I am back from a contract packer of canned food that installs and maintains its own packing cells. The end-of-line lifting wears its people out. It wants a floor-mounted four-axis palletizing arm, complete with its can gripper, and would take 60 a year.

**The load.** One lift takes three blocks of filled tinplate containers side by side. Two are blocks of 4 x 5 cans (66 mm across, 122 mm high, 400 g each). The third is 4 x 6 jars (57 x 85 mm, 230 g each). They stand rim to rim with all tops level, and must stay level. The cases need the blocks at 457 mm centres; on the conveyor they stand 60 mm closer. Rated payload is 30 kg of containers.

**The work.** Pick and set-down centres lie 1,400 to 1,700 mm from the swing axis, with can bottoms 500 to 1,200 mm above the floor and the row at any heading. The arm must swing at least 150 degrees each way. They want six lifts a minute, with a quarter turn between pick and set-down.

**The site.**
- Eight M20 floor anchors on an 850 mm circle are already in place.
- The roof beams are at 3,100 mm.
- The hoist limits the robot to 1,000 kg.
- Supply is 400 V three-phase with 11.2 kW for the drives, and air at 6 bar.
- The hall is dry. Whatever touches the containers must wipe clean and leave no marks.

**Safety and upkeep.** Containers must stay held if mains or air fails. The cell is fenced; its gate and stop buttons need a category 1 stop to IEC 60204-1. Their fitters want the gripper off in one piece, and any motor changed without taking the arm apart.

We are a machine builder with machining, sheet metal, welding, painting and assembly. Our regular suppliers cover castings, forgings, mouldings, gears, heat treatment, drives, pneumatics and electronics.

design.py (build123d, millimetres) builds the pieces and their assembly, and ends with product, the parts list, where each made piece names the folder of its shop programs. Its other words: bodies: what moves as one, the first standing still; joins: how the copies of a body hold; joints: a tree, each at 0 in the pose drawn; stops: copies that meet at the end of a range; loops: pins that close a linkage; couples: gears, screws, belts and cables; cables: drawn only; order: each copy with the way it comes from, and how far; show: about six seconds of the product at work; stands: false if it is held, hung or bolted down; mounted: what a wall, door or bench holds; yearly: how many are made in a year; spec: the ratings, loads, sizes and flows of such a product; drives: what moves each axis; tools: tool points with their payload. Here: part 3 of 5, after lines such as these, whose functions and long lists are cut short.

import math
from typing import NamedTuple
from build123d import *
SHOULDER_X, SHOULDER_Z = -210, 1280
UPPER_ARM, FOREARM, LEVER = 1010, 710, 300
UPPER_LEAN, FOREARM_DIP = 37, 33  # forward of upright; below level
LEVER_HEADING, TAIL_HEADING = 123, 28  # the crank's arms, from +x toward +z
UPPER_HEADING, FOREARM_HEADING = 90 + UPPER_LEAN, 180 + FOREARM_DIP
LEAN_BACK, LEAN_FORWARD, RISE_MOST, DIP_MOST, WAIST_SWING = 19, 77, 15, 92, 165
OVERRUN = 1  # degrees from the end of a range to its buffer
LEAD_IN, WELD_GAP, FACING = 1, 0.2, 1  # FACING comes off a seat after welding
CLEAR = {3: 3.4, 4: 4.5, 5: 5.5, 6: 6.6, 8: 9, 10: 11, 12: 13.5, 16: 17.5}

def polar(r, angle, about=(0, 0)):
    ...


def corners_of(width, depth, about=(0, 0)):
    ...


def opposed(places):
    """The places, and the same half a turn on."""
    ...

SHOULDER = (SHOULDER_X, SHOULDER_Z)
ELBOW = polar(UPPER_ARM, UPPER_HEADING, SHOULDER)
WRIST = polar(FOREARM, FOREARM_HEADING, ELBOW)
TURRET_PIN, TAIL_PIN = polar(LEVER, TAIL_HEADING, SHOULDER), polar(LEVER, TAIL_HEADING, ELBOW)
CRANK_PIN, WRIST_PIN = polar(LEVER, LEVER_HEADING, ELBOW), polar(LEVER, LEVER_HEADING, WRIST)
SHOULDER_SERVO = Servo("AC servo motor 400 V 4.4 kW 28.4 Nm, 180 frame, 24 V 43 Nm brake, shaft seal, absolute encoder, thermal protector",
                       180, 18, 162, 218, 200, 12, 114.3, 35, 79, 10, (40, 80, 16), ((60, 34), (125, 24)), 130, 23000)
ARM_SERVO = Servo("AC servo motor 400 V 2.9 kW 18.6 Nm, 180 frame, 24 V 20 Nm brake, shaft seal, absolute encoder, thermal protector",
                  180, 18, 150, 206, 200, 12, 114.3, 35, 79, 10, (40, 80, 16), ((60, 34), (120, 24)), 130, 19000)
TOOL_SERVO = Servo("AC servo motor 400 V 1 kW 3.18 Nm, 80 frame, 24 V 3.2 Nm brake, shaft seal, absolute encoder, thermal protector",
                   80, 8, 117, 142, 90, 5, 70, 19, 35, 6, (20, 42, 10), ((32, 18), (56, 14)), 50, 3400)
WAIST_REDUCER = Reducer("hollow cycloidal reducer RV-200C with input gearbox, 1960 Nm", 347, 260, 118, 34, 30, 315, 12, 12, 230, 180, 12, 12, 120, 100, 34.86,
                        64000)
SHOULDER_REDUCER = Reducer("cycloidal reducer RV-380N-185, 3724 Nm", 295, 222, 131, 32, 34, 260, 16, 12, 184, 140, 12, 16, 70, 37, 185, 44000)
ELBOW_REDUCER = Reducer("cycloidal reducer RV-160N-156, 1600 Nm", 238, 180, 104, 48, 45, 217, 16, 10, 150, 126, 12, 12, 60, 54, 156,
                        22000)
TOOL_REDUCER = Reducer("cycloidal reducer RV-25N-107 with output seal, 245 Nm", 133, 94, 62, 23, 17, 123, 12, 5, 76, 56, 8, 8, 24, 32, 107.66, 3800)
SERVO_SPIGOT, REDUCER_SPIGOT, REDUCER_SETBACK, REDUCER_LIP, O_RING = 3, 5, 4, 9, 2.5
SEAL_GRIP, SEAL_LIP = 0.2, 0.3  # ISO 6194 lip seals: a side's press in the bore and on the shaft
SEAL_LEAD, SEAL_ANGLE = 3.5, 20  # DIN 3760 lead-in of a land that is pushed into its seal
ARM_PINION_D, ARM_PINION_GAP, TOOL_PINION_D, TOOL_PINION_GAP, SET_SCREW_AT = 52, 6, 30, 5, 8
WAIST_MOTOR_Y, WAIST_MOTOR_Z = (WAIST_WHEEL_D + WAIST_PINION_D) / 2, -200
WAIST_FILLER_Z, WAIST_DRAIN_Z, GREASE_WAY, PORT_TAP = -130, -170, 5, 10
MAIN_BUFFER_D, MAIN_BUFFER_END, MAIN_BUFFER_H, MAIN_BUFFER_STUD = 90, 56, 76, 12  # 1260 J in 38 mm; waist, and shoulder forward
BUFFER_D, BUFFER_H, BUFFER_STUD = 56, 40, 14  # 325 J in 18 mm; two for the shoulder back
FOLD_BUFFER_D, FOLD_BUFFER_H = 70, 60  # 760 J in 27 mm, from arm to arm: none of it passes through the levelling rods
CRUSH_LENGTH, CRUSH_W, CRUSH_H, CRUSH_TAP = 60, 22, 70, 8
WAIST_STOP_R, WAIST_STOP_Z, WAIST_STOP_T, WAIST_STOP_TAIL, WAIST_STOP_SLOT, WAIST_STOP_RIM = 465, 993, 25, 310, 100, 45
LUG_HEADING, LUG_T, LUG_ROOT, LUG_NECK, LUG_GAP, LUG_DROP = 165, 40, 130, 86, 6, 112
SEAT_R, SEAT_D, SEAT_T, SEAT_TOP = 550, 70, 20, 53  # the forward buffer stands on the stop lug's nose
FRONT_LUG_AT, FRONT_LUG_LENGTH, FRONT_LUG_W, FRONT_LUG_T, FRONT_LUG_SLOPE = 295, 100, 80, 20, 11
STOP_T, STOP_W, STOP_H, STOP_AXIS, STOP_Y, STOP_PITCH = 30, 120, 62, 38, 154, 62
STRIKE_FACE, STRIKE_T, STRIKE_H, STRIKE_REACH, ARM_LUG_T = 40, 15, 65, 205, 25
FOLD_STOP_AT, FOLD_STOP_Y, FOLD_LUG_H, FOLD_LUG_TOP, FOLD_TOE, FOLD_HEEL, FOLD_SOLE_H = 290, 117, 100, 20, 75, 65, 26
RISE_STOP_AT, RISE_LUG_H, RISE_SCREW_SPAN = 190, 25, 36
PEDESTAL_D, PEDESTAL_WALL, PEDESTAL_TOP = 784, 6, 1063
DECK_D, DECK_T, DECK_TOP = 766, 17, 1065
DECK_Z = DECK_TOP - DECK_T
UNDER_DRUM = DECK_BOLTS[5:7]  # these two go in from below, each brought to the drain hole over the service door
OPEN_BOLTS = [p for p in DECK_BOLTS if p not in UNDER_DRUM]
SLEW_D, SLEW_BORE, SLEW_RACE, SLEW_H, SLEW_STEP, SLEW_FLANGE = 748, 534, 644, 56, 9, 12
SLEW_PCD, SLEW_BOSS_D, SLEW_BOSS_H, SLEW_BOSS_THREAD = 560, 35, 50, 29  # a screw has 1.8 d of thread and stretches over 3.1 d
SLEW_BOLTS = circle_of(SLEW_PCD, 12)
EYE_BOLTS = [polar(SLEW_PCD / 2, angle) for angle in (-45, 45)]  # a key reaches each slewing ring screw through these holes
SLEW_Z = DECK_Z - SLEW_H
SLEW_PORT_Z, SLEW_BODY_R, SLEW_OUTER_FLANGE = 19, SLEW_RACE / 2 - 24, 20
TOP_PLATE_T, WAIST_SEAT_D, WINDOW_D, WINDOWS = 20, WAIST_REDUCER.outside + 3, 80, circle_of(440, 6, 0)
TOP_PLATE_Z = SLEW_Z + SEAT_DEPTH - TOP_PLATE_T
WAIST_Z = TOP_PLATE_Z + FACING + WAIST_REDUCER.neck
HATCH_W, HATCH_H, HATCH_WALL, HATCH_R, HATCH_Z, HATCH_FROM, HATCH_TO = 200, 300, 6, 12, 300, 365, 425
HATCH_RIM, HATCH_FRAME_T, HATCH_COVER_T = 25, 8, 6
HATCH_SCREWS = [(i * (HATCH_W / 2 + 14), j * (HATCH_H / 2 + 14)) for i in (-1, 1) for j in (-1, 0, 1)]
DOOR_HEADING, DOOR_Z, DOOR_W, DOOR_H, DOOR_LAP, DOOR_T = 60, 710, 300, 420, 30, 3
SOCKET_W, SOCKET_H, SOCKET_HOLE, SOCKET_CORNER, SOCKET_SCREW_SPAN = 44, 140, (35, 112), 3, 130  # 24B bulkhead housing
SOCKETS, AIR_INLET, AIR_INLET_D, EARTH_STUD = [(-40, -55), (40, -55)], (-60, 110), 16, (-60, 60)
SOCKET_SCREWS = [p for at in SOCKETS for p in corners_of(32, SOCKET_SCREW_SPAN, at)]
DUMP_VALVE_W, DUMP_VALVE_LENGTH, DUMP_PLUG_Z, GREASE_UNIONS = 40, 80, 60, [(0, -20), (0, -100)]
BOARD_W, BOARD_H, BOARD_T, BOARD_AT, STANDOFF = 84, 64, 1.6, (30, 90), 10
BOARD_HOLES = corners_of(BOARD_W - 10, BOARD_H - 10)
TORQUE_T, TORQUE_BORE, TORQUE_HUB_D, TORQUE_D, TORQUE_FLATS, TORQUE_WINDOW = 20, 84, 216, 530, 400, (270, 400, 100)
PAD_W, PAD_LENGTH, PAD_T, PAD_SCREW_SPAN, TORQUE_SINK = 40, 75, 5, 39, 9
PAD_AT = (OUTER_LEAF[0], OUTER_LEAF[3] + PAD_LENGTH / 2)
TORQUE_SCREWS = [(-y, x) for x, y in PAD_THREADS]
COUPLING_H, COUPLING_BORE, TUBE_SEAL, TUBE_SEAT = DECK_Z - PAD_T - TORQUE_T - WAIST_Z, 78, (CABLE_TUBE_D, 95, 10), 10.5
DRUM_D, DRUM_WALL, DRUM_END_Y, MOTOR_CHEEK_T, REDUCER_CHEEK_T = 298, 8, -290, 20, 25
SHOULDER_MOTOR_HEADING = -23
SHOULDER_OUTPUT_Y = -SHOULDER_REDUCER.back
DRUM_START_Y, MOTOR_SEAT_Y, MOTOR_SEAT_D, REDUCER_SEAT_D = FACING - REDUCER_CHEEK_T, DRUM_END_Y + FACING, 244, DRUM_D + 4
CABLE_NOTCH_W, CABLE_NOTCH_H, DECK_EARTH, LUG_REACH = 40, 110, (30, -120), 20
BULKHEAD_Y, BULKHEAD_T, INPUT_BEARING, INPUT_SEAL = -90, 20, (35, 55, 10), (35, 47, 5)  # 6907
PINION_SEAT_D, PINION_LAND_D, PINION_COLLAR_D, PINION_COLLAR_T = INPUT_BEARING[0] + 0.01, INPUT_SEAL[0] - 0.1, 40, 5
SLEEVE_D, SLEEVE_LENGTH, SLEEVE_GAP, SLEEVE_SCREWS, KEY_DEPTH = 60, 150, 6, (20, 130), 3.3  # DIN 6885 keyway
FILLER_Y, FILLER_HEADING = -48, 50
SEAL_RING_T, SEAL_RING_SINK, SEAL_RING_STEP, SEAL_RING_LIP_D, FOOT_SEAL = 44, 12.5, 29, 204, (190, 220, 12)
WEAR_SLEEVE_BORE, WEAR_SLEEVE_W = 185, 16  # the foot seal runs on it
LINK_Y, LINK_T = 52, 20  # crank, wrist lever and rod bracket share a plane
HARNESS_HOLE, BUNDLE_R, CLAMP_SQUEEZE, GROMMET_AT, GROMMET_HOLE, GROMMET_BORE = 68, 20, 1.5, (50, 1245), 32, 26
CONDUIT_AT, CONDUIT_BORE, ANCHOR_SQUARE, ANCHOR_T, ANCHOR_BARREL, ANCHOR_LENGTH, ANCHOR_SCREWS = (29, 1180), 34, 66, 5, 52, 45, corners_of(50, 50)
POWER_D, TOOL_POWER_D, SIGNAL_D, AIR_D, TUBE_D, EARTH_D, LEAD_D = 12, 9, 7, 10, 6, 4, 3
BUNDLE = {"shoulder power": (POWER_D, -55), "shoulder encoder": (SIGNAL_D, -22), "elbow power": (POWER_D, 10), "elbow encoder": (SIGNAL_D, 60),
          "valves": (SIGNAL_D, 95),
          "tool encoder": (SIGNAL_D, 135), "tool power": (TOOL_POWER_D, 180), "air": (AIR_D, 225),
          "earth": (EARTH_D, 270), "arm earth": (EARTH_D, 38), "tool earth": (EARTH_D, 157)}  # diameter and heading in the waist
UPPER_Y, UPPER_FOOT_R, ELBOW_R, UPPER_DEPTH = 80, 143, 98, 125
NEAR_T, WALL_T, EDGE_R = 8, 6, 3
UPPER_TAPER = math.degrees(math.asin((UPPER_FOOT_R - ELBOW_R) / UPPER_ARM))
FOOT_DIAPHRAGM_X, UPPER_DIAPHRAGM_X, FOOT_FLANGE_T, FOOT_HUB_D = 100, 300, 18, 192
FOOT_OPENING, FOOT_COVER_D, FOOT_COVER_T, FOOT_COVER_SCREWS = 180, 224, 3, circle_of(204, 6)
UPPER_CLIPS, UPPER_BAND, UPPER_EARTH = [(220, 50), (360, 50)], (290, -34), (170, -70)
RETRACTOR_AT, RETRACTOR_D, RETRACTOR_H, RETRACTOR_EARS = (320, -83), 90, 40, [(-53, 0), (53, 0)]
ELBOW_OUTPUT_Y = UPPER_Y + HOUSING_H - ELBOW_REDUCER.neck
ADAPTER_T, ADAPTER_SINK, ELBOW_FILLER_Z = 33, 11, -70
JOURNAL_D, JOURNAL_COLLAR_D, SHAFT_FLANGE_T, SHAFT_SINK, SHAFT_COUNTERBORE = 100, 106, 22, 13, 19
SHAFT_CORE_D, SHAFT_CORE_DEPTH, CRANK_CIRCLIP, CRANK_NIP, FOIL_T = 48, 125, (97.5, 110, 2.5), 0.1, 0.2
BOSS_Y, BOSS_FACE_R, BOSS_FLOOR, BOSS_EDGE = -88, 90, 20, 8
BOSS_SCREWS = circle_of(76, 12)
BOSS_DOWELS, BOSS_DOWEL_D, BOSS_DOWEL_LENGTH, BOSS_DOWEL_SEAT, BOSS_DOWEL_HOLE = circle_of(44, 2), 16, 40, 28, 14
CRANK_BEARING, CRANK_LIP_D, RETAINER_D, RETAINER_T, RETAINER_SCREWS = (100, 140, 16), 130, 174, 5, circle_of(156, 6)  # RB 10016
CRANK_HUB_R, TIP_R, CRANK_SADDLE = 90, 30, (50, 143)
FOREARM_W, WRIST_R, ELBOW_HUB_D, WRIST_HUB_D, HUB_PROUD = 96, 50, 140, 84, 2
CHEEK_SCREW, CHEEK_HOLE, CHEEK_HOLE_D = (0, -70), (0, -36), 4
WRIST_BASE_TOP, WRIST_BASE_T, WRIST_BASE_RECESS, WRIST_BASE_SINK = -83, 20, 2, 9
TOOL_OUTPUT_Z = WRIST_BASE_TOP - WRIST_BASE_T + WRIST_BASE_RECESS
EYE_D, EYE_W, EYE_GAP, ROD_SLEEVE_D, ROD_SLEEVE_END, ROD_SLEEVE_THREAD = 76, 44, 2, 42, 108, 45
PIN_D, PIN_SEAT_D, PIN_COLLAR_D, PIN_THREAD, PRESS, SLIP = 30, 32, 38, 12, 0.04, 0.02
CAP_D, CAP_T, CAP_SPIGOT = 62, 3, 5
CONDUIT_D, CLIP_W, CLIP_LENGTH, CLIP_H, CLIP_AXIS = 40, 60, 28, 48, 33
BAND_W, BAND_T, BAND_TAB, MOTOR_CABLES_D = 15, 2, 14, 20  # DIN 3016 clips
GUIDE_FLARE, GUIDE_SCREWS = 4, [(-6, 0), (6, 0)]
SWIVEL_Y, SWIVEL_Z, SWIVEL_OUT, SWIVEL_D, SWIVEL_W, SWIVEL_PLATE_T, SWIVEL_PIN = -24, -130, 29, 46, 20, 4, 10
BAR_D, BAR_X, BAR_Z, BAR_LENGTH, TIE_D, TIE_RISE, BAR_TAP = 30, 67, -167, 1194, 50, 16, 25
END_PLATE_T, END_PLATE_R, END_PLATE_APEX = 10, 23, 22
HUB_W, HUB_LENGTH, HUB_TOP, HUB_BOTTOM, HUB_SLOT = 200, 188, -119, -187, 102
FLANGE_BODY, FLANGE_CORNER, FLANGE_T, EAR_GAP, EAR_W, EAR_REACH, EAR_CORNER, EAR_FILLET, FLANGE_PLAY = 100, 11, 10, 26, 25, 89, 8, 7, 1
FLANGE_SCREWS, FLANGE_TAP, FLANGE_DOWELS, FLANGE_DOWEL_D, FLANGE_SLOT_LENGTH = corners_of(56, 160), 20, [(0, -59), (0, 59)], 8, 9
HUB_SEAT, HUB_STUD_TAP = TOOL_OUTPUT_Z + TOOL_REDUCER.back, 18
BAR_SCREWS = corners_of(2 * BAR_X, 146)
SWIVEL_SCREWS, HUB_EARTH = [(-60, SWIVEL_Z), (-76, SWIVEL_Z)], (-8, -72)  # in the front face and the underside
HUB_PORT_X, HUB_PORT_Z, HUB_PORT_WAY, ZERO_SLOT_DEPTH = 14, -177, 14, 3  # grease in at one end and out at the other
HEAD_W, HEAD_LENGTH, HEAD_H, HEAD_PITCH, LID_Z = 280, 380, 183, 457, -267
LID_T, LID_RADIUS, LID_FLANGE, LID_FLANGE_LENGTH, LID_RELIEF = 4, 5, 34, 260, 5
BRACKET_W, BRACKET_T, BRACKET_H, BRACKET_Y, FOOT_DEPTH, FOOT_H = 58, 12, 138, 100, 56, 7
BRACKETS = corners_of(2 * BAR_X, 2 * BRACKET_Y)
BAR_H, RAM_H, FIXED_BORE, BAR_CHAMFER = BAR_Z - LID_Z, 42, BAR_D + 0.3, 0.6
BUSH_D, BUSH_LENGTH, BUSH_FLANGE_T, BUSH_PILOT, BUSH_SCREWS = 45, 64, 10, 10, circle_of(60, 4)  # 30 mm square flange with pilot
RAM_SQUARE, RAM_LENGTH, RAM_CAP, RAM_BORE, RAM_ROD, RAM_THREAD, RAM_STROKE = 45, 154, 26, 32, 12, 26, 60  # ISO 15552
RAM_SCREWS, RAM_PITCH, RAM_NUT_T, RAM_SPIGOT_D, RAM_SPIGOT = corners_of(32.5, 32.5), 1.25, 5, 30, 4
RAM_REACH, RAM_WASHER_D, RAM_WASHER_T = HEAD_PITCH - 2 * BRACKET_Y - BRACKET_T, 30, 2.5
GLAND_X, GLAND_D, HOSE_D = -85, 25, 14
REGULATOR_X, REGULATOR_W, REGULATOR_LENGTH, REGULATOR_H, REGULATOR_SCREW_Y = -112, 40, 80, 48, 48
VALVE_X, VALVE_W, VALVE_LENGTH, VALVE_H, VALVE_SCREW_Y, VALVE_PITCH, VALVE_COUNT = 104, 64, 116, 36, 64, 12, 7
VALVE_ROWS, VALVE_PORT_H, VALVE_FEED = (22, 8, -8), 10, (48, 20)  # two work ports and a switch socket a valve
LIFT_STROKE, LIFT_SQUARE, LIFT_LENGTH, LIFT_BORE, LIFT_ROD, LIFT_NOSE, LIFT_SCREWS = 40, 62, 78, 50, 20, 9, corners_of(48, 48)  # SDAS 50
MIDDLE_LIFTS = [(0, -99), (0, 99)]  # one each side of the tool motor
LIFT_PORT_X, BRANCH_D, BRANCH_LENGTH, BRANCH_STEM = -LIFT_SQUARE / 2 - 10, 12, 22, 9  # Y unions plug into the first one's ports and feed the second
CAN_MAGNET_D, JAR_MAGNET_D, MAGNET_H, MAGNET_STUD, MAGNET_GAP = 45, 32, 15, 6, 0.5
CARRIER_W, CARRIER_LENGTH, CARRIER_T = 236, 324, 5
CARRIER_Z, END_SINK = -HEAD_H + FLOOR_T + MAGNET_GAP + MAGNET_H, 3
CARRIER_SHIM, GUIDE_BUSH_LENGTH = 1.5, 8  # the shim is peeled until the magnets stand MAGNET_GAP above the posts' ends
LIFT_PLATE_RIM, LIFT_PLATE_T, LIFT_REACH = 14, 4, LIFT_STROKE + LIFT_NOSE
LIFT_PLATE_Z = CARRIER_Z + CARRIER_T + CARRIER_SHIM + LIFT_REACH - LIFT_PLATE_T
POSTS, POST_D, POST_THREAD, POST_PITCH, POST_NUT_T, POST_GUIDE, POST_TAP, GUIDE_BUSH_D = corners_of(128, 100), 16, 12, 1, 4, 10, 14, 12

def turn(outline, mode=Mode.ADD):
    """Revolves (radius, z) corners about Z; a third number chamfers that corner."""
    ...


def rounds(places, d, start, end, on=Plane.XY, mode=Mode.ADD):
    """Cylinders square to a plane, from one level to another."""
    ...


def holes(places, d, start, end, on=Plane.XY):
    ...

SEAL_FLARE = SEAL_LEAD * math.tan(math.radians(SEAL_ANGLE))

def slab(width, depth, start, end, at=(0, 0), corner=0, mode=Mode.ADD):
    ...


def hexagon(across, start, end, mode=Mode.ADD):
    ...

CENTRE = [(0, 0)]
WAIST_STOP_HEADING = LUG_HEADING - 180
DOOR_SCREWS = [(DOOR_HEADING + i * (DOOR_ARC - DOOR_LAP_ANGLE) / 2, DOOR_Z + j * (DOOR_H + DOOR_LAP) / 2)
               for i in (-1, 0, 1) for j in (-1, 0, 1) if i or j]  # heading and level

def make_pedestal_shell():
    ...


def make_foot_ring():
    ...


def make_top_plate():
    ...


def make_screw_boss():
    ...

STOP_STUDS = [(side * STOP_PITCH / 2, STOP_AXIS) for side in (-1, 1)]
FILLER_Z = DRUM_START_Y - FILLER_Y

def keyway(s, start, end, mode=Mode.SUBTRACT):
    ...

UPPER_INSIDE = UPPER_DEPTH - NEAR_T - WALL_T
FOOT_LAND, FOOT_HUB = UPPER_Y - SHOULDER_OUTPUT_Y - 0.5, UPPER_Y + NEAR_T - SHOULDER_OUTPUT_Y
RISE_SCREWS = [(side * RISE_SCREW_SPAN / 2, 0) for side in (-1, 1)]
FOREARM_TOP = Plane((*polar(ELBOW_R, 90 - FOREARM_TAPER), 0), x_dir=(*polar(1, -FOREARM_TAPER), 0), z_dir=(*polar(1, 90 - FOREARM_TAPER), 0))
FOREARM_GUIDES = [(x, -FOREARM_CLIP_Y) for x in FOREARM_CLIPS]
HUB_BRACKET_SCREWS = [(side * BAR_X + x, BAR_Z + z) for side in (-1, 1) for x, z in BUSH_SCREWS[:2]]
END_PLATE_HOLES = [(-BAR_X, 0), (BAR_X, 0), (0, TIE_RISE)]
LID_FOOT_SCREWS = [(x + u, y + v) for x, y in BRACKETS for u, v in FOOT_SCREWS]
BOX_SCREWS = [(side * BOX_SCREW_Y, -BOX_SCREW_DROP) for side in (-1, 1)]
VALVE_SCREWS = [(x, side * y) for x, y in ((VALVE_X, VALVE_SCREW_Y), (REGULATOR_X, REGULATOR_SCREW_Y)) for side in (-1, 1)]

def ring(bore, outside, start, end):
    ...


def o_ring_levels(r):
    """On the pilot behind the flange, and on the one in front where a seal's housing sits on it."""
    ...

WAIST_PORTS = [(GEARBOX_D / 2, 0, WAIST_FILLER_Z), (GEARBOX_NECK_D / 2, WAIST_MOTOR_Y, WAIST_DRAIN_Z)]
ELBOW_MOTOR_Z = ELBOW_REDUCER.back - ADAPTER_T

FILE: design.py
def make_shoulder_pinion():
    """The reducer's input gear, with its shank ground to order."""
    s, start, tip = SHOULDER_SERVO, BULKHEAD_Y - MOTOR_SEAT_Y, SHOULDER_OUTPUT_Y - MOTOR_SEAT_Y - 14
    collar, seat, land, end = PINION_COLLAR_D / 2, PINION_SEAT_D / 2, PINION_LAND_D / 2, start + INPUT_BEARING[2]
    with BuildPart() as pinion:
        turn([(0, s.shaft_length), (s.shaft / 2, s.shaft_length, LEAD_IN), (s.shaft / 2, start - PINION_COLLAR_T), (collar, start - PINION_COLLAR_T),
              (collar, start), (seat, start), (seat, end), (land, end + LEAD_IN), (land, tip, 2), (0, tip)])
        keyway(s, s.shaft_length + 5, SLEEVE_GAP + SLEEVE_LENGTH - 5, Mode.ADD)
    return pinion.part


def race(pitch, wide, ball, play, start=0):
    """The line between a bearing's rings, with the balls' track in it."""
    r, middle = pitch / 2 + play, start + wide / 2
    return [(r, start), (r, middle - ball - play), (r + ball, middle - play), (r + ball, middle + play), (r, middle + ball + play),
            (r, start + wide)] if play else [
        (r, start), (r, middle - ball), (r + ball, middle), (r, middle + ball), (r, start + wide)]


def make_bearing_ring(size, outer):
    bore, outside, wide = size
    pitch, edge = bore + 0.4 * (outside - bore), outside if outer else bore
    with BuildPart() as piece:
        turn([(edge / 2, wide, 0.5), (edge / 2, 0, 0.5), *race(pitch, wide, (outside - bore) / 8, 0.04 * outer)])
    return piece.part


def make_slewing_inner():
    line = race(SLEW_RACE - 2, SLEW_H - 2 * SLEW_STEP, 10, 0, SLEW_STEP)
    with BuildPart() as piece:
        turn([(SLEW_BORE / 2, 0), (SLEW_RACE / 2 - 1, 0), *line[1:], (SLEW_BODY_R, SLEW_H - SLEW_STEP), (SLEW_BODY_R, SLEW_FLANGE),
              (SLEW_BORE / 2, SLEW_FLANGE)])
        holes(SLEW_BOLTS, CLEAR[16], 0, SLEW_FLANGE)
        holes([(0, SLEW_PORT_Z)], 10, SLEW_BODY_R - 1, SLEW_BODY_R + PORT_TAP, Plane.YZ)
        holes([(0, SLEW_PORT_Z)], GREASE_WAY, SLEW_BODY_R, SLEW_D / 2, Plane.YZ)
    return piece.part


def make_slewing_outer():
    line = race(SLEW_RACE - 2, SLEW_H - 2 * SLEW_STEP, 10, 0.05, SLEW_STEP)
    with BuildPart() as piece:
        turn([*line[:-1], (line[-1][0], SLEW_H), (SLEW_D / 2, SLEW_H), (SLEW_D / 2, SLEW_H - SLEW_OUTER_FLANGE),
              (SLEW_RACE / 2 + 23, SLEW_H - SLEW_OUTER_FLANGE), (SLEW_RACE / 2 + 23, SLEW_STEP)])
        holes(OPEN_BOLTS, 16, SLEW_H - SLEW_OUTER_FLANGE, SLEW_H)
        holes(UNDER_DRUM, CLEAR[16], SLEW_H - SLEW_OUTER_FLANGE, SLEW_H)
    return piece.part


def make_lip_seal(size):
    bore, outside, wide = size[0] / 2 - SEAL_LIP, size[1] / 2 + SEAL_GRIP, size[2]
    with BuildPart() as seal:
        turn([(outside, 0), (outside, wide), (bore + 1.5, wide), (bore, wide * 0.4), (bore + 1, wide * 0.2), (bore + 2.5, wide - 1.5),
              (outside - 1.5, wide - 1.5), (outside - 1.5, 0)])
    return seal.part


def make_o_ring(bore, cord=O_RING):
    with BuildPart() as seal:
        Torus((bore + cord) / 2, cord / 2)
    return seal.part


SOCKET_HEAD = {3: (5.5, 2.5), 4: (7, 3), 5: (8.5, 4), 6: (10, 5), 8: (13, 6), 10: (16, 8), 12: (18, 10), 16: (24, 14)}
HEXAGON_HEAD = {10: (16, 6.4), 12: (18, 7.5), 16: (24, 10)}
BUTTON_HEAD = {5: (9.5, 2.75, 3), 6: (10.5, 3.3, 4), 8: (14, 4.4, 5)}


def make_screw(name):
    standard, size = name.split()
    d, length = map(int, size[1:].split("x"))
    with BuildPart() as screw:
        turn([(0, 0), (d / 2, 0), (d / 2, -length, 0.5), (0, -length)])
        if standard == "ISO4762":
            turn([(0, 0), (SOCKET_HEAD[d][0] / 2, 0), (SOCKET_HEAD[d][0] / 2, d, d / 12), (0, d)])
            hexagon(SOCKET_HEAD[d][1], d / 2, d, Mode.SUBTRACT)
        elif standard == "ISO4017":
            hexagon(HEXAGON_HEAD[d][0], 0, HEXAGON_HEAD[d][1])
        elif standard == "ISO7380":
            across, high, key = BUTTON_HEAD[d]
            turn([(0, 0), (across / 2, 0), (across / 2, high * 0.2), (across * 0.42, high * 0.6), (key * 0.62, high), (0, high)])
            hexagon(key, high * 0.3, high, Mode.SUBTRACT)
        elif standard == "ISO10642":
            turn([(0, 0), (1.12 * d, 0), (0, -1.12 * d)])
            hexagon(0.6 * d, -d / 2, 0, Mode.SUBTRACT)
        elif standard == "ISO4026":
            hexagon(d / 2, -d / 2, 0, Mode.SUBTRACT)
    return screw.part


def make_nut(d, across, high):
    with BuildPart() as nut:
        hexagon(across, 0, high)
        turn([(d / 2, 0), (across * 0.6, 0, across * 0.1), (across * 0.6, high, across * 0.1), (d / 2, high)], Mode.INTERSECT)
    return nut.part


def make_lock_nut(d, outside, high):
    with BuildPart() as nut:
        turn([(d / 2, 0), (outside / 2, 0, 2), (outside / 2, high), (d / 2, high)])
        with PolarLocations(outside / 2, 4):
            Box(4, 5, 2 * high, mode=Mode.SUBTRACT)
    return nut.part


def make_dowel(d, length):
    with BuildPart() as pin:
        turn([(0, 0), (d / 2, 0, d / 10), (d / 2, length, d / 10), (0, length)])
    return pin.part


def make_circlip(bore, outside, thick):
    with BuildPart() as clip:
        add(ring(bore, outside, 0, thick))
        slab(outside, 12, 0, thick, (outside / 2, 0), mode=Mode.SUBTRACT)
    return clip.part


def make_friction_foil():
    with BuildPart() as foil:
        rounds(CENTRE, JOURNAL_D - 4, 0, FOIL_T)
        holes(BOSS_SCREWS, CLEAR[8], 0, FOIL_T)
        holes(BOSS_DOWELS, BOSS_DOWEL_D + 0.5, 0, FOIL_T)
    return foil.part


def make_buffer(d, high, stud):
    with BuildPart() as buffer:
        turn([(0, -BUFFER_STUD), (stud / 2, -BUFFER_STUD), (stud / 2, 0), (d / 2, 0), (d / 2, high, 3), (0, high)])
    return buffer.part


def make_main_buffer():
    end = MAIN_BUFFER_END / 2
    with BuildPart() as buffer:
        with BuildSketch(Plane.XZ):
            with BuildLine():
                Polyline((end, MAIN_BUFFER_H), (0, MAIN_BUFFER_H), (0, -MAIN_BUFFER_STUD), (8, -MAIN_BUFFER_STUD), (8, 0), (end, 0))
                ThreePointArc((end, 0), (MAIN_BUFFER_D / 2, MAIN_BUFFER_H / 2), (end, MAIN_BUFFER_H))
            make_face()
        revolve(axis=Axis.Z)
    return buffer.part


def make_crush_block():
    with BuildPart() as block:
        slab(CRUSH_LENGTH, CRUSH_W, 0, CRUSH_H, corner=3)
        holes(RISE_SCREWS, 5, 0, CRUSH_TAP)
    return block.part


def make_wear_sleeve():
    bore, land, nose = WEAR_SLEEVE_BORE / 2, FOOT_SEAL[0] / 2, FOOT_LAND - WEAR_SLEEVE_W
    with BuildPart() as sleeve:
        turn([(bore, nose), (land - SEAL_FLARE, nose), (land, nose + SEAL_LEAD), (land, FOOT_LAND), (bore, FOOT_LAND, 0.5)])
    return sleeve.part


def make_grease_fitting(shank, high):
    with BuildPart() as fitting:
        rounds(CENTRE, 10, -shank, 0)
        hexagon(12, 0, 6)
        rounds(CENTRE, 10, 6, high)
        holes(CENTRE, 4, -shank, high)
    return fitting.part


def make_dump_valve():
    with BuildPart() as valve:
        slab(DUMP_VALVE_W, DUMP_VALVE_W, 0, DUMP_VALVE_LENGTH, corner=3)
        rounds([(0, 25)], 16, 0, -DUMP_VALVE_W / 2 - 10, Plane.YZ)  # silencer
        rounds([(0, DUMP_PLUG_Z)], 14, 0, -DUMP_VALVE_W / 2 - 12, Plane.XZ)  # M12 socket
        holes(CENTRE, AIR_INLET_D, 0, 14)
        holes(CENTRE, AIR_D, DUMP_VALVE_LENGTH - 15, DUMP_VALVE_LENGTH)
    return valve.part


def make_filler_plug(d, across, high):
    with BuildPart() as plug:
        rounds(CENTRE, d, -8, 0)
        hexagon(across, 0, high)
    return plug.part


def make_socket():
    with BuildPart() as socket:
        slab(SOCKET_W, SOCKET_H, 0, 5, corner=4)
        slab(SOCKET_W - 2, SOCKET_HOLE[1] + 4, 5, 29, corner=4)
        slab(SOCKET_HOLE[0] - 1, SOCKET_HOLE[1] - 1, -20, 0, corner=3)
        slab(SOCKET_HOLE[0] - 1, SOCKET_HOLE[1] - 4, 15, 29, corner=2, mode=Mode.SUBTRACT)
        holes([(i * 8, j * 13) for i in (-1, 1) for j in range(-3, 4)], 4, 5, 15)
        holes(corners_of(32, SOCKET_SCREW_SPAN), CLEAR[4], 0, 5)
    return socket.part


def make_air_inlet():
    with BuildPart() as inlet:
        hexagon(22, 0, 8)
        rounds(CENTRE, AIR_INLET_D, -18, 22)
        holes(CENTRE, 10, -18, 22)
    return inlet.part


def make_standoff():
    with BuildPart() as standoff:
        hexagon(5.5, 0, STANDOFF)
        rounds(CENTRE, 3, -HATCH_COVER_T, 0)
        holes(CENTRE, 3, STANDOFF - 7, STANDOFF)
    return standoff.part


def make_conduit_clip():
    with BuildPart() as clip:
        slab(CLIP_LENGTH, CLIP_W, 0, CLIP_H, corner=3)
        holes([(0, CLIP_AXIS)], CONDUIT_D + 1, -CLIP_LENGTH, CLIP_LENGTH, Plane.YZ)
        holes(CENTRE, CLEAR[6], 0, CLIP_H)
        holes(CENTRE, 11, 6, CLIP_H)
    return clip.part


def make_conduit_anchor():
    """Its locking ring lies in the conduit's corrugations."""
    with BuildPart() as anchor:
        slab(ANCHOR_SQUARE, ANCHOR_SQUARE, 0, ANCHOR_T, corner=8)
        turn([(CONDUIT_D / 2, ANCHOR_T), (ANCHOR_BARREL / 2, ANCHOR_T), (ANCHOR_BARREL / 2, ANCHOR_LENGTH, 2), (CONDUIT_D / 2, ANCHOR_LENGTH, 2)])
        holes(CENTRE, CONDUIT_BORE - 2, 0, ANCHOR_T)
        holes(ANCHOR_SCREWS, CLEAR[6], 0, ANCHOR_T)
    return anchor.part


def make_conduit_guide():
    """The conduit slides in it; both mouths are flared."""
    bore, half = CONDUIT_D / 2 + 1, CLIP_LENGTH / 2
    with BuildPart() as guide:
        slab(CLIP_LENGTH, CLIP_W, 0, CLIP_H, corner=3)
        with BuildSketch(Plane.XY.offset(CLIP_AXIS)):
            with BuildLine():
                Polyline((-half, bore + GUIDE_FLARE), (-half, 0), (half, 0), (half, bore + GUIDE_FLARE))
                ThreePointArc((half, bore + GUIDE_FLARE), (0, bore), (-half, bore + GUIDE_FLARE))
            make_face()
        revolve(axis=Axis((0, 0, CLIP_AXIS), (1, 0, 0)), mode=Mode.SUBTRACT)
        holes(GUIDE_SCREWS, CLEAR[5], 0, CLIP_H)
        holes(GUIDE_SCREWS, 9.5, 4, CLIP_H)
    return guide.part


def make_retractor():
    with BuildPart() as reel:
        slab(2 * RETRACTOR_EARS[1][0] + 14, 20, 0, 4, corner=5)
        turn([(0, 0), (RETRACTOR_D / 2, 0), (RETRACTOR_D / 2, RETRACTOR_H, 6), (0, RETRACTOR_H)])
        rounds([(RETRACTOR_D / 4, RETRACTOR_H * 0.7)], 12, 0, RETRACTOR_D / 2 + 4, Plane.YZ)  # the cord's mouth
        holes(RETRACTOR_EARS, CLEAR[6], 0, 4)
    return reel.part


SWIVEL_HOLES, SWIVEL_BOSS = [(0, y - SWIVEL_Y) for y, _ in SWIVEL_SCREWS], 10


def make_swivel_bracket():
    length = 10 - SWIVEL_HOLES[1][1] + SWIVEL_W / 2
    with BuildPart() as bracket:
        slab(SWIVEL_W, length, 0, SWIVEL_PLATE_T, (0, (SWIVEL_W - length) / 2), 4)
        rounds(CENTRE, SWIVEL_W - 2, -SWIVEL_BOSS, 0)
        holes(CENTRE, SWIVEL_PIN + 0.1, -SWIVEL_BOSS, SWIVEL_PLATE_T)
        holes(SWIVEL_HOLES, CLEAR[6], 0, SWIVEL_PLATE_T)
    return bracket.part


def make_conduit_band():
    """It grips the conduit's end and turns on its pin, so that the conduit leaves along the tool's path."""
    head, collar = -SWIVEL_BOSS - 0.1, SWIVEL_PLATE_T + 0.1
    with BuildPart() as band:
        turn([(0, head - 2), (SWIVEL_PIN / 2 + 2, head - 2), (SWIVEL_PIN / 2 + 2, head), (SWIVEL_PIN / 2, head), (SWIVEL_PIN / 2, collar),
              (SWIVEL_PIN / 2 + 2, collar), (SWIVEL_PIN / 2 + 2, SWIVEL_OUT), (0, SWIVEL_OUT)])
        rounds([(0, SWIVEL_OUT)], SWIVEL_D, -SWIVEL_W / 2, SWIVEL_W / 2, Plane.YZ)
        holes([(0, SWIVEL_OUT)], CONDUIT_D, -SWIVEL_W / 2, SWIVEL_W / 2, Plane.YZ)
    return band.part


def band_axis(d):
    return d / 2 + BAND_TAB, d / 2 + BAND_T


def make_band(d):
    reach, high = band_axis(d)
    with BuildPart() as band:
        slab(BAND_W, reach + BAND_W / 2, 0, BAND_T, (0, (reach - BAND_W / 2) / 2))
        rounds([(reach, high)], d + 2 * BAND_T - 0.2, -BAND_W / 2, BAND_W / 2, Plane.YZ)
        holes([(reach, high)], d, -BAND_W / 2, BAND_W / 2, Plane.YZ)
        holes(CENTRE, CLEAR[6], 0, BAND_T)
    return band.part


def make_earth_lug():
    with BuildPart() as lug:
        rounds(CENTRE, 12, 0, 1)
        slab(LUG_REACH, 5, 0, 1, (LUG_REACH / 2, 0))
        rounds([(0, 3)], 6, LUG_REACH / 2, LUG_REACH, Plane.YZ)
        holes(CENTRE, 6.4, 0, 1)
    return lug.part


def make_grommet(hole, bore, plate, rim):
    body = (hole + CLAMP_SQUEEZE) / 2
    with BuildPart() as grommet:
        turn([(bore / 2, -plate, 0.5), (body, -plate, 1), (body, 0), (hole / 2 + rim, 0), (hole / 2 + rim, 3, 1), (bore / 2, 3, 1)])
    return grommet.part


def make_harness_clamp():
    body = (HARNESS_HOLE + CLAMP_SQUEEZE) / 2
    with BuildPart() as clamp:
        turn([(0, -DECK_T), (body, -DECK_T, 2), (body, 0), (HARNESS_HOLE / 2 + 4, 0), (HARNESS_HOLE / 2 + 4, 3, 1), (0, 3)])
        for d, heading in BUNDLE.values():
            holes([polar(BUNDLE_R, heading)], d + 0.4, -DECK_T, 3)
    return clamp.part


def make_linear_bush():
    with BuildPart() as bush:
        slab(BRACKET_W, BRACKET_W, 0, BUSH_FLANGE_T, corner=6)
        turn([(0, -BUSH_PILOT), (BUSH_D / 2, -BUSH_PILOT, LEAD_IN), (BUSH_D / 2, BUSH_LENGTH, LEAD_IN), (0, BUSH_LENGTH)])
        holes(CENTRE, BAR_D + 0.05, -BUSH_PILOT, BUSH_LENGTH)
        holes(CENTRE, BAR_D + 8, BUSH_LENGTH - 2, BUSH_LENGTH)
        holes(BUSH_SCREWS, 6, 0, BUSH_FLANGE_T)
    return bush.part


RAM_PORTS, RAM_PORT_X, RAM_SHOULDER, PISTON_T = (RAM_CAP / 2, RAM_LENGTH - RAM_CAP / 2), RAM_SQUARE / 2 + 10, RAM_REACH - RAM_NUT_T, 14


def make_slide_cylinder():
    with BuildPart() as cylinder:
        slab(RAM_SQUARE - 3, RAM_SQUARE - 3, 0, RAM_LENGTH, corner=7)
        for start in (0, RAM_LENGTH - RAM_CAP):
            slab(RAM_SQUARE, RAM_SQUARE, start, start + RAM_CAP, corner=5)
        for x, y in corners_of(RAM_SQUARE - 3, 12):  # switch grooves
            slab(5, 4, RAM_CAP, RAM_LENGTH - RAM_CAP, (x, y), mode=Mode.SUBTRACT)
        for z in (RAM_CAP + 8, RAM_LENGTH - RAM_CAP - 30):  # reed switches
            slab(6, 6, z, z + 22, (0, RAM_SQUARE / 2))
        rounds([(0, z) for z in RAM_PORTS], 12, 0, RAM_PORT_X, Plane.YZ)
        rounds(CENTRE, RAM_SPIGOT_D, -RAM_SPIGOT, RAM_LENGTH + 16)
        holes(CENTRE, RAM_BORE, RAM_LENGTH - RAM_CAP - RAM_STROKE - PISTON_T, RAM_LENGTH - RAM_CAP)
        holes(CENTRE, RAM_ROD + 0.1, RAM_LENGTH - RAM_CAP, RAM_LENGTH + 16)
        holes(RAM_SCREWS, 6, 0, 16)
    return cylinder.part


def make_slide_piston():
    with BuildPart() as piston:
        rounds(CENTRE, RAM_BORE - 0.1, RAM_LENGTH - RAM_CAP - PISTON_T, RAM_LENGTH - RAM_CAP)
        rounds(CENTRE, RAM_ROD, RAM_LENGTH - RAM_CAP, RAM_SHOULDER)
        rounds(CENTRE, 10, RAM_SHOULDER, RAM_SHOULDER + RAM_THREAD)
    return piston.part


LIFT_CAP, LIFT_PORTS, LIFT_TAP = 12, (8, LIFT_LENGTH - 8), 15


def make_lift_cylinder():
    with BuildPart() as cylinder:
        slab(LIFT_SQUARE, LIFT_SQUARE, 0, LIFT_LENGTH, corner=6)
        rounds([(0, z) for z in LIFT_PORTS], 12, 0, LIFT_PORT_X, Plane.YZ)
        holes([(0, z) for z in LIFT_PORTS], TUBE_D, LIFT_PORT_X, LIFT_PORT_X + BRANCH_STEM, Plane.YZ)
        holes(CENTRE, LIFT_BORE, LIFT_CAP, LIFT_CAP + LIFT_STROKE + PISTON_T)
        holes(CENTRE, LIFT_ROD + 0.1, 0, LIFT_CAP)
        holes(LIFT_SCREWS, 8, 0, LIFT_TAP)
    return cylinder.part


def make_lift_piston():
    with BuildPart() as piston:
        rounds(CENTRE, LIFT_BORE - 0.1, LIFT_CAP, LIFT_CAP + PISTON_T)
        rounds(CENTRE, LIFT_ROD, -LIFT_REACH, LIFT_CAP)
        holes(CENTRE, 10, -LIFT_REACH, LIFT_TAP - LIFT_REACH)
    return piston.part


def make_branch_union():
    with BuildPart() as union:
        with BuildSketch():
            SlotCenterToCenter(BRANCH_D, BRANCH_D, rotation=90)
        extrude(amount=BRANCH_LENGTH)
        rounds(CENTRE, TUBE_D + PRESS, -BRANCH_STEM, 0)
    return union.part


def make_guide_bush():
    return ring(POST_GUIDE + 0.05, GUIDE_BUSH_D + PRESS, CARRIER_T - GUIDE_BUSH_LENGTH, CARRIER_T)


def make_magnet(d):
    with BuildPart() as magnet:
        rounds(CENTRE, d, -MAGNET_H, 0)
        rounds(CENTRE, MAGNET_STUD, 0, CARRIER_T)
    return magnet.part


def make_hose_gland():
    with BuildPart() as gland:
        hexagon(29, 0, 6)
        turn([(0, -8), (GLAND_D / 2, -8), (GLAND_D / 2, 6), (12, 6), (12, 26, 1.5), (0, 26)])
        holes(CENTRE, HOSE_D + 1, -8, 26)
    return gland.part


FITTING_AT, REGULATOR_OUTLET = (-6, -24), (30, 14)


def make_air_regulator():
    with BuildPart() as regulator:
        slab(REGULATOR_W, 2 * REGULATOR_SCREW_Y + 12, 0, 4, corner=3)
        slab(REGULATOR_W, REGULATOR_LENGTH, 4, REGULATOR_H, corner=3)
        for y in (-8, 8):
            slab(REGULATOR_W, 1, REGULATOR_H - 16, REGULATOR_H, (0, y), mode=Mode.SUBTRACT)
        rounds([(0, 24)], 26, -REGULATOR_W / 2 - 7, 0, Plane.YZ)  # knob
        holes([(0, side * REGULATOR_SCREW_Y) for side in (-1, 1)], CLEAR[5], 0, 4)
        holes([FITTING_AT], 10, REGULATOR_H - 8, REGULATOR_H)
        holes([REGULATOR_OUTLET], AIR_D, REGULATOR_W / 2 - 12, REGULATOR_W / 2, Plane.YZ)
    return regulator.part


VALVE_STATIONS = [(k - VALVE_COUNT // 2) * VALVE_PITCH for k in range(VALVE_COUNT)]

def make_valve_island():
    ports = [(x, y) for x in VALVE_ROWS[:2] for y in VALVE_STATIONS]
    with BuildPart() as island:
        slab(20, 2 * VALVE_SCREW_Y + 12, 0, 4, corner=3)
        slab(VALVE_W, VALVE_LENGTH, 0, VALVE_H, corner=3)
        rounds(ports, VALVE_PITCH - 1.5, VALVE_H, VALVE_H + VALVE_PORT_H)  # push-in cartridges
        holes(ports, TUBE_D, VALVE_H, VALVE_H + VALVE_PORT_H)
        rounds([(VALVE_ROWS[2], y) for y in [*VALVE_STATIONS, VALVE_FEED[0]]], 8, VALVE_H, VALVE_H + VALVE_PORT_H)  # M8 sockets
        rounds([(side * VALVE_FEED[0], VALVE_FEED[1]) for side in (-1, 1)], 15, 0, -VALVE_W / 2 - VALVE_PORT_H, Plane.YZ)  # bus socket and supply
        holes([VALVE_FEED], AIR_D, -VALVE_W / 2, -VALVE_W / 2 - VALVE_PORT_H, Plane.YZ)
        holes([(0, side * VALVE_SCREW_Y) for side in (-1, 1)], CLEAR[5], 0, 4)
    return island.part


def make_air_fitting():
    with BuildPart() as fitting:
        rounds(CENTRE, 10, -7, 0)
        rounds(CENTRE, 19, 0, 36)
        rounds([(0, 22)], 17, -14, 34, Plane.XZ)
    return fitting.part


def make_load(places, pitch, high, neck):
    """Containers as they are gathered on the conveyor, seam against seam."""
    r, seam = pitch / 2 - 0.2, pitch / 2 + 0.2
    with BuildPart() as can:
        turn([(0, -END_SINK), (r - neck - 2, -END_SINK), (r - neck - 2, 0), (r - neck, 0, 0.5), (r - neck, -9), (r - 1, -10 - 2 * neck),
              (r - 1, 4 - high), (seam, 4 - high), (seam, -high), (r - 3, -high), (r - 3, 3 - high), (0, 3 - high)])
    with BuildPart() as load:
        with Locations(*places):
            add(can.part.rotate(Axis.Z, 45))
    return load.part


# ================================================================ places
def in_plane(point, y, way=-1, heading=0):
    """A frame at a point (x, z) of the arm's plane: Z along way * y, X at that heading."""
    x, z = polar(1, heading)
    return Location(Plane((point[0], y, point[1]), x_dir=(x, 0, z), z_dir=(0, way, 0)))


def at(frame, places, z=0, turned=Rot()):
    return [frame * Pos(x, y, z) * turned for x, y in places]


def world(frame, x=0, y=0, z=0):
    return [round(v, 3) for v in (frame * Pos(x, y, z)).position]


def way_of(frame, x=0, y=0, z=1):
    return [round(v, 6) for v in (frame * Pos(x, y, z)).position - frame.position]


def radial(heading, level, thickness):
    """The frame of an upright plate that is centred on that heading: X outward, Y up."""
    return Rot(0, 0, heading) * Pos(0, thickness / 2, level) * Rot(90, 0, 0)


OVER, ALONG_X, AGAINST_X, FLOOR = Rot(180, 0, 0), Rot(0, 90, 0), Rot(0, -90, 0), Location()
HATCH = Location(Plane((0, 0, HATCH_Z), x_dir=(0, 1, 0), z_dir=(1, 0, 0)))
HATCH_COVER = HATCH * Pos(0, 0, HATCH_TO + HATCH_FRAME_T)
BOARD = HATCH_COVER * Pos(*BOARD_AT, -STANDOFF) * Rot(0, 180, 0)
WAIST_DRIVE = Pos(0, 0, WAIST_Z)
WAIST_MOTOR = WAIST_DRIVE * Pos(0, WAIST_MOTOR_Y, WAIST_MOTOR_Z)
TORQUE_PLATE = WAIST_DRIVE * Pos(0, 0, COUPLING_H) * Rot(0, 0, 90)
WAIST_FILLER, WAIST_DRAIN = [WAIST_DRIVE * Pos(*port) * ALONG_X for port in WAIST_PORTS]
GREASE_FITTINGS = [WAIST_FILLER, Pos(SLEW_BODY_R - 0.1, 0, SLEW_Z + SLEW_PORT_Z) * AGAINST_X]
DUMP_VALVE = HATCH_COVER * Pos(*AIR_INLET) * OVER
WAIST_STOP = radial(WAIST_STOP_HEADING, TOP_PLATE_Z, WAIST_STOP_T)
BUFFER_SEAT = Pos(*polar(SEAT_R, LUG_HEADING), DECK_TOP + SEAT_TOP - SEAT_T)
MAIN_BUFFERS = [*(WAIST_STOP * Pos(WAIST_STOP_R, WAIST_STOP_Z - TOP_PLATE_Z, z) * turned for z, turned in ((WAIST_STOP_T, Rot()), (0, OVER))),
                BUFFER_SEAT * Pos(0, 0, SEAT_T)]
BACK_STOP = Pos(SHOULDER_X + STRIKE_FACE - BUFFER_H - STOP_T / 2, STOP_Y, DECK_TOP)
STRIKE = in_plane(SHOULDER, STOP_Y, -1, UPPER_LEAN + LEAN_BACK + OVERRUN)
SHOULDER_DRIVE, SHOULDER_OUTPUT = in_plane(SHOULDER, SHOULDER_OUTPUT_Y, 1), in_plane(SHOULDER, SHOULDER_OUTPUT_Y, 1, UPPER_HEADING)
SHOULDER_MOTOR = in_plane(SHOULDER, MOTOR_SEAT_Y, 1, SHOULDER_MOTOR_HEADING)
DRUM = in_plane(SHOULDER, DRUM_START_Y, -1, FILLER_HEADING)
UPPER = in_plane(SHOULDER, UPPER_Y, 1, UPPER_HEADING)
UPPER_CLIP_PLACES = at(UPPER, UPPER_CLIPS, UPPER_DEPTH)
RETRACTOR = UPPER * Pos(*RETRACTOR_AT, UPPER_DEPTH)
FRONT_WALL = Plane((*polar(UPPER_FOOT_R, UPPER_TAPER - 90), UPPER_DEPTH / 2), x_dir=(*polar(1, UPPER_TAPER), 0), z_dir=(*polar(1, UPPER_TAPER - 90), 0))
FRONT_LUG = UPPER * Location(FRONT_WALL) * Pos(FRONT_LUG_AT, 0)
DIAPHRAGMS = [UPPER * Pos(x, 0, NEAR_T + UPPER_INSIDE / 2) * Location(Plane.YZ) for x in (FOOT_DIAPHRAGM_X, UPPER_DIAPHRAGM_X)]
ELBOW_DRIVE, ELBOW_OUTPUT = in_plane(ELBOW, ELBOW_OUTPUT_Y, -1, UPPER_HEADING + 180), in_plane(ELBOW, ELBOW_OUTPUT_Y, -1, FOREARM_HEADING)
ELBOW_MOTOR = ELBOW_DRIVE * Pos(0, 0, ELBOW_MOTOR_Z)
FORE = in_plane(ELBOW, 0, 1, FOREARM_HEADING)
GUIDES = at(FORE * Location(FOREARM_TOP), FOREARM_GUIDES)
CRANK = in_plane(ELBOW, LINK_Y + LINK_T)
CRANK_RINGS = CRANK * Pos(0, 0, -CRANK_NIP)
RETAINER = CRANK_RINGS * Pos(0, 0, -RETAINER_T) * OVER
# The fold buffer lands flat on the upper arm's front wall, and the crush block on the edge of the crank's front arm.
FOLD_HEADING = UPPER_HEADING + 180 - UPPER_TAPER + FOREARM_DIP - DIP_MOST - OVERRUN
FOLD_STOP = in_plane(ELBOW, FOREARM_W / 2, -1, FOLD_HEADING) * Pos(FOLD_STOP_AT, -ELBOW_R - FOLD_BUFFER_H - SEAT_T)
FOLD_LUG = FOLD_STOP * Location(Plane((LUG_T / 2, 0, 0), x_dir=(0, 1, 0), z_dir=(-1, 0, 0)))
FOLD_SEAT = FOLD_LUG * Pos(0, FOLD_STOP_Y - FOREARM_W / 2, LUG_T / 2) * ALONG_X
RISE_HEADING = LEVER_HEADING - math.degrees(math.asin((CRANK_HUB_R - TIP_R) / LEVER)) + FOREARM_DIP + RISE_MOST + OVERRUN
RISE_STOP = in_plane(ELBOW, (FOREARM_W + RISE_LUG_H) / 2, -1, RISE_HEADING) * Pos(RISE_STOP_AT, CRANK_HUB_R + CRUSH_H) * Rot(90, 0, 0)
BUFFERS = [BACK_STOP * Pos(STOP_T / 2, y, z) * ALONG_X for y, z in STOP_STUDS]
CONDUIT_ANCHOR = in_plane(CONDUIT_AT, LINK_Y + LINK_T, 1)
WRIST_SIDES = [in_plane(WRIST, 0, way) for way in (-1, 1)]
PINS = [in_plane(p, LINK_Y + LINK_T, 1, h)
        for p, h in ((TURRET_PIN, UPPER_HEADING), (TAIL_PIN, UPPER_HEADING + 180), (CRANK_PIN, FOREARM_HEADING), (WRIST_PIN, FOREARM_HEADING + 180))]
EYES = [pin * Pos(0, 0, EYE_GAP) for pin in PINS]
ROD_ENDS = [eye * Pos(0, 0, EYE_W / 2) * ALONG_X * Rot(0, 0, 90) for eye in EYES]
TOOL = Pos(WRIST[0], 0, WRIST[1])
TOOL_DRIVE, TOOL_MOTOR = TOOL * Pos(0, 0, TOOL_OUTPUT_Z), TOOL * Pos(0, 0, HUB_BOTTOM) * Rot(0, 0, 180)
TOOL_ENDS = [in_plane(WRIST, 0, way) * Rot(0, 0, 90 + 90 * way) for way in (-1, 1)]  # Z outward along the bars, Y up
HEADS = [TOOL * Pos(0, k * HEAD_PITCH, LID_Z) for k in (-1, 0, 1)]
OUTER_HEADS = HEADS[::2]
BUSHES = [head * Pos(x, math.copysign(BRACKET_Y - BRACKET_T / 2, y), BAR_H) * Rot(math.copysign(90, y), 0, 0) for head in OUTER_HEADS for x, y in BRACKETS]
RAMS = [end * Pos(side * BAR_X, LID_Z + RAM_H, BRACKET_Y + BRACKET_T / 2) * Rot(0, 0, 90 - 90 * side) for end in TOOL_ENDS for side in (-1, 1)]
LIFT_AXES, HEAD_LIFTS = [HEADS[0], *at(HEADS[1], MIDDLE_LIFTS, 0, Rot(0, 0, 180)), HEADS[2]], [[0], [1, 2], [3]]
LIFTS = [axis * Pos(0, 0, LIFT_PLATE_Z + LIFT_PLATE_T) for axis in LIFT_AXES]
BRANCHES = [LIFTS[1] * Pos(LIFT_PORT_X, 0, z) * Rot(0, -90, 0) for z in LIFT_PORTS]
HUB_BLOCKS = [TOOL, TOOL * Rot(0, 0, 180)]
VALVE, REGULATOR = HEADS[1] * Pos(VALVE_X, 0), HEADS[1] * Pos(REGULATOR_X, 0)
EARTHS = [HATCH_COVER * Pos(*EARTH_STUD) * OVER * Rot(0, 0, 90), Pos(*DECK_EARTH, DECK_TOP) * Rot(0, 0, 90),
          UPPER * Pos(*UPPER_EARTH, UPPER_DEPTH) * Rot(0, 0, 180), HUB_BLOCKS[1] * Pos(*HUB_EARTH, HUB_BOTTOM) * OVER]
BAND, SWIVEL = UPPER * Pos(*UPPER_BAND, UPPER_DEPTH), TOOL * Pos(-HUB_W / 2, SWIVEL_Y, SWIVEL_Z) * AGAINST_X
SHOULDER_FILLER, SHOULDER_DRAIN = [DRUM * Rot(0, 0, k) * Pos(DRUM_D / 2, 0, FILLER_Z) * ALONG_X for k in (0, 180)]
ELBOW_PLUGS = [ELBOW_DRIVE * Rot(0, 0, k) * Pos(ELBOW_REDUCER.outside / 2, 0, ELBOW_FILLER_Z) * ALONG_X for k in (180, 0)]
SERVOS = {"Arm motor": (ARM_SERVO, [WAIST_MOTOR, ELBOW_MOTOR]), "Shoulder motor": (SHOULDER_SERVO, [SHOULDER_MOTOR]), "Tool motor": (TOOL_SERVO, [TOOL_MOTOR])}
REDUCERS = {"Waist": WAIST_REDUCER, "Shoulder": SHOULDER_REDUCER, "Elbow": ELBOW_REDUCER, "Tool": TOOL_REDUCER}


def set_screw(motor, s, z, length):
    return motor * Pos(-s.shaft / 2 - length, 0, z) * AGAINST_X


def servo_bearings(s, motors):
    return [motor * Pos(0, 0, z) for motor in motors for z in (-3 - s.bearing[2], -s.body)]


def main_bearings(r, drive):
    return [drive * Pos(0, 0, z) for z in r.bearing_levels]


def o_rings(r, drive):
    return copies(make_o_ring(r.pilot - 4), [drive * Pos(0, 0, z) for z in o_ring_levels(r)])


# The M16 screws of the slewing ring and the torque plate are class 10.9, tightened to 250 Nm (100 kN). Those of the reducers and the elbow boss are
# class 12.9 and bear on steel: M5 9 Nm, M8 37, M10 73, M12 110, M16 300. All others are 8.8.
# Thread locker holds every screw, stud and plain nut but the earth screws.
SCREWS = {
    "Slewing ring screw": ("ISO4762 M16x80", at(FLOOR, SLEW_BOLTS, SLEW_Z + SLEW_FLANGE)),
    "Deck bolt": ("ISO4017 M16x35", at(FLOOR, OPEN_BOLTS, DECK_TOP)),
    "Deck screw": ("ISO4762 M16x35", at(FLOOR, UNDER_DRUM, DECK_Z - SLEW_OUTER_FLANGE, OVER)),
    "Torque screw": ("ISO4017 M16x40", at(FLOOR, TORQUE_SCREWS, DECK_TOP)),
    "Eye bolt plug": ("ISO4026 M20x16", at(FLOOR, EYE_BOLTS, DECK_TOP)),
    "Waist case screw": ("ISO4762 M12x40", at(FLOOR, WAIST_REDUCER.case_holes, TOP_PLATE_Z + TOP_PLATE_T)),
    "Coupling screw": ("ISO4762 M12x45", at(WAIST_DRIVE, WAIST_REDUCER.output_holes, COUPLING_H + TORQUE_T - TORQUE_SINK)),
    "Pad screw": ("ISO10642 M5x16", at(TORQUE_PLATE, opposed([PAD_AT]), TORQUE_T + PAD_T - 0.1)),
    "Motor screw": ("ISO4762 M12x35", [p for motor in (WAIST_MOTOR, SHOULDER_MOTOR, ELBOW_MOTOR) for p in at(motor, ARM_SERVO.holes, -ARM_SERVO.flange, OVER)]),
    "Hatch screw": ("ISO4762 M6x12", at(HATCH_COVER, HATCH_SCREWS, HATCH_COVER_T)),
    "Door screw": ("ISO7380 M6x10", [Rot(0, 0, heading) * Pos(PEDESTAL_D / 2 + DOOR_T, 0, level) * ALONG_X for heading, level in DOOR_SCREWS]),
    "Socket screw": ("ISO4762 M4x10", at(HATCH_COVER, SOCKET_SCREWS, HATCH_COVER_T + 5)),
    "Earth screw": ("ISO4762 M6x8", [earth * Pos(0, 0, 1.7) for earth in EARTHS]),
    "Board screw": ("ISO4762 M3x6", at(BOARD, BOARD_HOLES, BOARD_T)),
    "Shoulder case screw": ("ISO4762 M12x80", at(SHOULDER_DRIVE, SHOULDER_REDUCER.case_holes, SEAL_RING_T - SEAL_RING_SINK - SHOULDER_REDUCER.neck)),
    "Foot screw": ("ISO4762 M16x65", at(SHOULDER_OUTPUT, SHOULDER_REDUCER.output_holes, FOOT_HUB + FOOT_FLANGE_T)),
    "Cover screw": ("ISO7380 M6x10", at(UPPER, FOOT_COVER_SCREWS, UPPER_DEPTH + FOOT_COVER_T)),
    "Sleeve set screw": ("ISO4026 M8x12", [set_screw(SHOULDER_MOTOR, SHOULDER_SERVO, SLEEVE_GAP + z, 12) for z in SLEEVE_SCREWS]),
    "Pinion set screw": ("ISO4026 M8x8", [set_screw(motor, ARM_SERVO, ARM_PINION_GAP + SET_SCREW_AT, 8) for motor in (WAIST_MOTOR, ELBOW_MOTOR)]),
    "Tool pinion set screw": ("ISO4026 M5x5", [set_screw(TOOL_MOTOR, TOOL_SERVO, TOOL_PINION_GAP + SET_SCREW_AT, 5)]),
    "Elbow case screw": ("ISO4762 M10x90", at(ELBOW_MOTOR, ELBOW_REDUCER.case_holes, ADAPTER_SINK, OVER)),
    "Elbow shaft screw": ("ISO4762 M12x25", at(ELBOW_OUTPUT, ELBOW_REDUCER.output_holes, SHAFT_FLANGE_T - SHAFT_SINK)),
    "Boss screw": ("ISO4762 M8x35", at(FORE, BOSS_SCREWS, BOSS_Y, OVER)),
    "Retainer screw": ("ISO10642 M5x16", at(RETAINER, RETAINER_SCREWS, -0.1)),
    "Crush block screw": ("ISO4762 M5x35", at(RISE_STOP, RISE_SCREWS, -STOP_T, OVER)),
    "Cheek screw": ("ISO4762 M10x16", at(WRIST_SIDES[0], [CHEEK_SCREW], LINK_Y + LINK_T)),
    "Anchor screw": ("ISO4762 M6x16", at(CONDUIT_ANCHOR, ANCHOR_SCREWS, ANCHOR_T)),
    "Cap plug": ("ISO4026 M6x6", [eye * Pos(0, 0, EYE_W + CAP_T) for eye in EYES]),
    "Clip screw": ("ISO4762 M6x12", [clip * Pos(0, 0, 6) for clip in UPPER_CLIP_PLACES]),
    "Guide screw": ("ISO4762 M5x10", [p for guide in GUIDES for p in at(guide, GUIDE_SCREWS, 4)]),
    "Retractor screw": ("ISO7380 M6x10", at(RETRACTOR, RETRACTOR_EARS, 4)),
    "Band screw": ("ISO7380 M6x8", [BAND * Pos(0, 0, BAND_T)]),
    "Swivel screw": ("ISO7380 M6x12", at(SWIVEL, SWIVEL_HOLES, SWIVEL_PLATE_T)),
    "Hub plug": ("ISO4026 M8x8", [end * Pos(HUB_PORT_X, HUB_PORT_Z, FLANGE_BODY / 2) for end in TOOL_ENDS]),
    "Flange screw": ("ISO4762 M8x25", at(TOOL, FLANGE_SCREWS, HUB_SEAT)),
    "Wrist base screw": ("ISO4762 M8x20", at(TOOL, TOOL_REDUCER.output_holes, WRIST_BASE_TOP - WRIST_BASE_SINK)),
    "Tool case screw": ("ISO4762 M5x25", at(TOOL_DRIVE, TOOL_REDUCER.case_holes, -TOOL_REDUCER.neck)),
    "Tool motor screw": ("ISO4762 M5x16", at(TOOL_MOTOR, TOOL_SERVO.holes, -TOOL_SERVO.flange, OVER)),
    "Bar screw": ("ISO4762 M8x35", at(TOOL, BAR_SCREWS, BAR_Z + BAR_D / 2 + 35)),
    "Tie stud": ("ROD M12x35", [end * Pos(0, BAR_Z + TIE_RISE, HUB_LENGTH / 2 + 20) for end in TOOL_ENDS]),
    "End bolt": ("ISO4017 M12x30", [p for end in TOOL_ENDS for p in at(end * Pos(0, BAR_Z), END_PLATE_HOLES, BAR_LENGTH / 2 + END_PLATE_T + 2.5)]),
    "Hub screw": ("ISO4762 M6x20", [p for end in TOOL_ENDS for p in at(end, HUB_BRACKET_SCREWS, BRACKET_Y + BRACKET_T / 2)]),
    "Bracket screw": ("ISO4762 M5x12", [*at(HEADS[0], LID_FOOT_SCREWS, FOOT_H), *at(HEADS[1], LID_FOOT_SCREWS, -LID_T, OVER),
                                        *at(HEADS[2], LID_FOOT_SCREWS, FOOT_H)]),
    "Bush screw": ("ISO4762 M6x20", [p for bush in BUSHES for p in at(bush, BUSH_SCREWS, -BRACKET_T, OVER)]),
    "Slide cylinder screw": ("ISO4762 M6x25", [p for ram in RAMS for p in at(ram, RAM_SCREWS, -BRACKET_T, OVER)]),
    "Post screw": ("ISO7380 M6x16", [p for head in HEADS for p in at(head, POSTS)]),
    "Lift cylinder screw": ("ISO7380 M8x16", [p for lift in LIFTS for p in at(lift, LIFT_SCREWS, -LIFT_PLATE_T, OVER)]),
    "Carrier screw": ("ISO4762 M10x20", [axis * Pos(0, 0, CARRIER_Z) * OVER for axis in LIFT_AXES]),
    "Box screw": ("ISO7380 M5x8", [head * Rot(0, 0, k) * Pos(HEAD_W / 2, y, z) * ALONG_X for head in HEADS for k in (0, 180) for y, z in BOX_SCREWS]),
    "Valve screw": ("ISO4762 M5x10", at(HEADS[1], VALVE_SCREWS, 4)),
}


def copies(piece, places):
    return [place * piece for place in places]


def screws(name):
    return copies(make_screw(SCREWS[name][0]), SCREWS[name][1])


if __name__ == "__main__":
    assembly = Compound(children=[
        FLOOR * make_foot_ring(),  # Foot ring-1
        FLOOR * make_pedestal_shell(),  # Pedestal shell-1
        Pos(0, 0, TOP_PLATE_Z) * make_top_plate(),  # Top plate-1
        *copies(make_screw_boss(), at(FLOOR, SLEW_BOLTS, TOP_PLATE_Z - SLEW_BOSS_H)),  # Screw boss
